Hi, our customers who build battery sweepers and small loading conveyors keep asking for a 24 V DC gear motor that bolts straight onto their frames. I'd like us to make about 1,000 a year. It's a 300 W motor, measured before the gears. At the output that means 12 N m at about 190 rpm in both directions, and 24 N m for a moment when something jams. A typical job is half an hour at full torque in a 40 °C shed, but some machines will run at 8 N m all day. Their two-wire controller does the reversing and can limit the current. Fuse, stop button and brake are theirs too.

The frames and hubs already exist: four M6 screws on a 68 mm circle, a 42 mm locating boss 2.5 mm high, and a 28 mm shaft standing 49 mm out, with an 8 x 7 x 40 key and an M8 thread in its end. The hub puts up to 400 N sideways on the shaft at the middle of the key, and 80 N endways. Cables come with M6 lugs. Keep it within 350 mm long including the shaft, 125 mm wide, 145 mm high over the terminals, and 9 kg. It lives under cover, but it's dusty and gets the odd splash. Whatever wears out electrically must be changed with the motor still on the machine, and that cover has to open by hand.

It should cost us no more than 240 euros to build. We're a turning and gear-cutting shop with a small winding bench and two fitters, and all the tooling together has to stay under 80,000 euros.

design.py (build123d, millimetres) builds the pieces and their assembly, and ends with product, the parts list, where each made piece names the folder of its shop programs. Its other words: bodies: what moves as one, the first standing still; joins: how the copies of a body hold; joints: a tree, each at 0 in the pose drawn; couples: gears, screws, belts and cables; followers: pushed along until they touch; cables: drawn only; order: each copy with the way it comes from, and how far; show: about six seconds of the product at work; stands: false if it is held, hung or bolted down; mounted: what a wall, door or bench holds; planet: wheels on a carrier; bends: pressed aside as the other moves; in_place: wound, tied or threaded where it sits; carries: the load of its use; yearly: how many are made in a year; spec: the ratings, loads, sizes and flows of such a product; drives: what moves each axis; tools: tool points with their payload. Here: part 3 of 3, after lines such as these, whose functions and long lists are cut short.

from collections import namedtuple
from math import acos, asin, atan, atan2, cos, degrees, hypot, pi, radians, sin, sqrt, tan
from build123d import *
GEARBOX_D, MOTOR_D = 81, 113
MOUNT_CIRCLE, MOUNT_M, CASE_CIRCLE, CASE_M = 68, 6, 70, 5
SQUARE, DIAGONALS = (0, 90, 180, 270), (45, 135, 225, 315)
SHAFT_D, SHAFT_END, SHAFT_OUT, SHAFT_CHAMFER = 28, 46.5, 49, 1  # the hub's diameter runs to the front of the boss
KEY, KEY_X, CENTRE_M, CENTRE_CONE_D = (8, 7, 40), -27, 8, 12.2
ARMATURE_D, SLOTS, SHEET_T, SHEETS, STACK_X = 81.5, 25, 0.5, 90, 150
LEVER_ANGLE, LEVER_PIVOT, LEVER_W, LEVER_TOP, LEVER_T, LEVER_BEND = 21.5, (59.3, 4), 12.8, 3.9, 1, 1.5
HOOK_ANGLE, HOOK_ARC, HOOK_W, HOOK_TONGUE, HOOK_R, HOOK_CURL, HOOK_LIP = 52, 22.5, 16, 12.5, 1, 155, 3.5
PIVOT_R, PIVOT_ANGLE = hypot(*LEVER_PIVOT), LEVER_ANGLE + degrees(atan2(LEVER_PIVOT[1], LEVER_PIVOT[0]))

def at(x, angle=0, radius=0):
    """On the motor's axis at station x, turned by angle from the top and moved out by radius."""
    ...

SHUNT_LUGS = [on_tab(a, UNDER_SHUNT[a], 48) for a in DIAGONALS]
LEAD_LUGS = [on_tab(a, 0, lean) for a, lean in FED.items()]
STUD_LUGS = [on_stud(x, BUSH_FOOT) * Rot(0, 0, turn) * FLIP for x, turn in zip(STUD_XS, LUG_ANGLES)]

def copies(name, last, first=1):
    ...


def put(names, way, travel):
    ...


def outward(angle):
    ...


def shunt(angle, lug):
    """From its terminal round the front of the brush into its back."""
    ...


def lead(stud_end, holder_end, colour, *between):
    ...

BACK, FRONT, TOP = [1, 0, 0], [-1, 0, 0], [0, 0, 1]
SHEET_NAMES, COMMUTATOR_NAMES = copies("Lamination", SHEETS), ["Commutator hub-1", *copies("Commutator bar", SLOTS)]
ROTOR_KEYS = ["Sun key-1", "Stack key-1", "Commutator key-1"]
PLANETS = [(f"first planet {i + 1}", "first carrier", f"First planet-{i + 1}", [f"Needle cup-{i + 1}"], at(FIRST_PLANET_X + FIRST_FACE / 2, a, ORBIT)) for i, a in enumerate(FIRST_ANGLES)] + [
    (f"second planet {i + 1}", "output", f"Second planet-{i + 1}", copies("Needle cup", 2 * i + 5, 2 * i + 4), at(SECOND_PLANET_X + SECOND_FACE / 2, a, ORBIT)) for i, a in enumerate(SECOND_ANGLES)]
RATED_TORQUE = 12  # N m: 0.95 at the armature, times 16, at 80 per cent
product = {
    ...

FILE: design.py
    "drives": [{"joint": "output", "by": ["Magnet-1", "Armature shaft-1"], "rated": RATED_TORQUE, "peak": 2 * RATED_TORQUE, "speed": 1125, "brake": False}],
    "tools": [{"on": "Output shaft-1", "at": at(KEY_X).position, "payload_kg": 40}],  # the shaft's rated radial load of 400 N
    # Supply: one rail of 24 V DC, 16 A rated and 32 A peak, on the two M6 studs, from a reversing controller
    # outside, which has the fuse, the contactor and the stop button, and must limit the current to that peak:
    # a stall straight on the supply would weaken the magnets. Its overload trip is set to 12 A with a time constant
    # of 45 minutes, which keeps the duty. There is no brake, encoder, sensor or fan.
    # Plus: front stud, red 4 mm2 lead, holder 1, plus link, holder 3; a shunt from each holder to its brush.
    # Minus: rear stud, black 4 mm2 lead, holder 4, minus link, holder 2, and their shunts.
    # Magnets 1 and 3 face the armature with north, 2 and 4 with south: plus in front turns the output clockwise, seen from its end.
    "cables": [
        lead(STUD_LUGS[0], LEAD_LUGS[0], "red"),
        lead(STUD_LUGS[1], LEAD_LUGS[1], "black", (at(212, 49, 44.5).position, (0.3, -0.3, -0.9))),
        *[shunt(a, lug) for a, lug in zip(DIAGONALS, SHUNT_LUGS)],
    ],
    "order": [
        # the die interlocks the sheets, and the pack is pressed on in one stroke
        {"group": "stack", "steps": [{"put": SHEET_NAMES[:1]}, *[put(sheet, BACK, 2) for sheet in SHEET_NAMES[1:]]]},
        {"group": "armature", "steps": [
            {"put": ["Armature shaft-1"]}, put(ROTOR_KEYS[:2], TOP, 15), put("@stack", BACK, 115),
            put(copies("Slot liner", SLOTS), BACK, 115),
            put("Commutator key-1", TOP, 45), put(COMMUTATOR_NAMES, BACK, 45),
            *[{"put": [coil], "in_place": "wound"} for coil in copies("Coil", SLOTS)],
            put(copies("Slot wedge", SLOTS), FRONT, 115),
            # once soldered and varnished, the track is skimmed from 40.5 to 40 between the shaft's centres, and the armature is balanced
            put(["Rear bearing inner-1", "Rear bearing outer-1"], BACK, 15)]},
        {"group": "adapter", "steps": [
            {"put": ["Adapter-1"]}, put(["Front bearing inner-1", "Front bearing outer-1"], BACK, 20), put("Bearing circlip-1", BACK, 10), put("Shell dowel-1", BACK, 12)]},
        # the shaft's rear end stands on the anvil, and a tube through the seal's seat presses on the inner ring alone
        {"group": "rotor", "steps": [
            {"put": ["@armature"]}, put("@adapter", FRONT, 55), put("Journal circlip-1", FRONT, 40), put("Motor seal-1", FRONT, 40),
            put("Input sun-1", FRONT, 20), put("Sun circlip-1", FRONT, 5)]},
        *[{"group": f"holder {i + 1}", "steps": [{"put": [f"Brush holder-{i + 1}"]}, put(f"Clinch nut-{i + 1}", -outward(a), 25)]} for i, a in enumerate(DIAGONALS)],
        {"group": "brush gear", "steps": [
            {"put": ["Brush plate-1"]},
            *[put(f"@holder {i}", FRONT, 25) for i in range(1, 5)],
            put(["Plus link-1", "Minus link-1"], BACK, 10),
            put(copies("Holder rivet", 8), FRONT, 25),
            put(copies("Brush spring", 4), FRONT, 20), put(copies("Spring keeper", 4), FRONT, 20)]},
        *[{"group": f"stud {i}", "steps": [{"put": [f"Terminal stud-{i}"]}, put(f"Stud terminal-{i}", TOP, 35), put(f"Stud bush-{i}", TOP, 35)]} for i in (1, 2)],
        {"group": "stator", "steps": [
            {"put": ["Shell-1"]}, put("Shell dowel-2", BACK, 12), put("Shell dowel-3", outward(180), 12),
            {"put": ["Magnet clip-3"], "path": [[0, 0, 10], [90, 0, 0]]},
            put(copies("Magnet", 4), BACK, 90), put(["Magnet clip-1", "Magnet clip-2", "Magnet clip-4"], BACK, 90),
            # the clips hold the magnets while the epoxy cures; a four-pole fixture then magnetises them in the shell
            *[{"put": [f"@stud {i}"], "path": [[0, 0, -35], [60, 0, 0]]} for i in (1, 2)],
            put(copies("Insulator", 2), TOP, 25),
            put(copies("Stud washer", 2), TOP, 25), put(copies("Stud nut", 2), TOP, 25),
            put(copies("Stud washer", 4, 3), TOP, 25), put(copies("Stud nut", 4, 3), TOP, 25)]},
        {"group": "motor", "steps": [
            {"put": ["Rear shield-1"]},
            put("@brush gear", FRONT, 30), put(copies("Plate washer", 2), FRONT, 30), put(copies("Plate screw", 2), FRONT, 35),
            put("Wave washer-1", FRONT, 40), put("@stator", FRONT, 15), put("@rotor", FRONT, 135),
            put(copies("Tie washer", 2), BACK, 10), put(copies("Tie bolt", 2), BACK, 150),
            # each brush goes in through its window while one hook lifts its spring's finger, as at a brush change
            *[put(f"Brush-{i + 1}", outward(a), 40) for i, a in enumerate(DIAGONALS)],
            # these terminals came in crimped to their leads and shunts, and are now led to their screws through the windows
            *[{"put": [f"Lead terminal-{i + 1}"], "in_place": "threaded"} for i in range(2)],
            *[{"put": [f"Shunt terminal-{i + 1}"], "in_place": "threaded"} for i in range(4)],
            *[put(f"{name}-{i + 1}", outward(a), 30) for i, a in enumerate(DIAGONALS) for name in ("Terminal washer", "Terminal screw")],
            put("Input ring-1", FRONT, 35), put(copies("Ring screw", 4), FRONT, 40)]},
        *[{"group": name, "steps": [{"put": [gear]}, *[put([cup, cup.replace("Needle cup", "Needles")], way, 15) for cup, way in zip(cups, (FRONT, BACK))]]} for name, _, gear, cups, _ in PLANETS],
        {"group": "first stage", "steps": [{"put": ["First carrier-1"]}, put("Second sun-1", FRONT, 15), put(copies("First pin", 3), BACK, 15)]},
        {"group": "seal", "steps": [{"put": ["Seal carrier-1"]}, put("Output seal-1", BACK, 12)]},
        {"group": "spindle", "steps": [
            {"put": ["Output shaft-1"]}, put(["Output bearing inner-1", "Output bearing outer-1"], FRONT, 80), put("Bearing spacer-1", BACK, 40),
            put(["Output bearing inner-2", "Output bearing outer-2"], BACK, 35), put("Carrier key-1", TOP, 25),
            put("@seal", FRONT, 65)]},  # greased, over a thin sleeve and in view, before the housing hides it
        {"group": "carrier", "steps": [{"put": ["Output carrier-1"]}, put(copies("Second pin", 3), BACK, 15)]},
        {"group": "barrel", "steps": [{"put": ["Gear barrel-1"]}, put("Case dowel-1", FRONT, 10), put("Case dowel-2", BACK, 10)]},
        {"group": "band", "steps": [
            {"put": ["Band-1"]}, put("Latch base-1", outward(-PIVOT_ANGLE), 15), put("Latch hook-1", outward(-HOOK_ANGLE), 15),
            {"put": ["Band gasket-1"], "in_place": "opened"}]},
        # the gearbox is stacked on its mounting face with the pins up: shims and planets lie by their weight,
        # each planet finds the ring alone, its needles packed with grease, and each sun is turned until it drops in
        {"put": ["Output housing-1"]}, put("@spindle", BACK, 100), put("Circlip-1", BACK, 20), put("@carrier", BACK, 20),
        put(copies("Planet shim", 6, 4), BACK, 25), put("@barrel", BACK, 45),
        *[put(f"@{name}", BACK, 55) for name, *_ in PLANETS[3:]], {"put": ["Grease-2"], "in_place": "poured"},
        put("Stage washer-1", BACK, 35), put("@first stage", BACK, 55), put(copies("Planet shim", 3), BACK, 25),
        *[put(f"@{name}", BACK, 25) for name, *_ in PLANETS[:3]], {"put": ["Grease-1"], "in_place": "poured"},
        put("Input washer-1", BACK, 15), put("@motor", BACK, 30),
        put(copies("Case screw", 4), FRONT, 170), put("Output key-1", TOP, 60),
        {"put": ["@band"], "in_place": "opened"},
        # lever and bail are fitted to the band on the bench and come with it; the bail is hooked last
        put("Latch lever-1", outward(-LEVER_ANGLE), 20), put("Latch rivet-1", BACK, 40), {"put": ["Latch bail-1"], "in_place": "opened"},
    ],
    "show": [{"move": {"output": 360}, "seconds": 3.5, "steady": True}, {"move": {"output": 0}, "seconds": 2.5}],
    "carries": [{"on": ["Output shaft-1"], "newtons": 400}],
    "stands": False,
    "mounted": ["Output housing-1"],
    "spec": {
        "size": [314, MOTOR_D, 133],
        "grams": 8000,
        "volts": 24,
        "watts": 300,  # at the armature's shaft, S2 30 min; it draws 385 and the output shaft gives 236
        "mates": [["Output housing-1", f"PCD {MOUNT_CIRCLE}"], ["Output shaft-1", f"M{CENTRE_M}"]],
        "loads": [{"joint": "output", "newton_metres": RATED_TORQUE}, {"on": "Output shaft-1", "newtons": 80, "way": BACK, "at": at(-SHAFT_OUT).position}],
    },
}
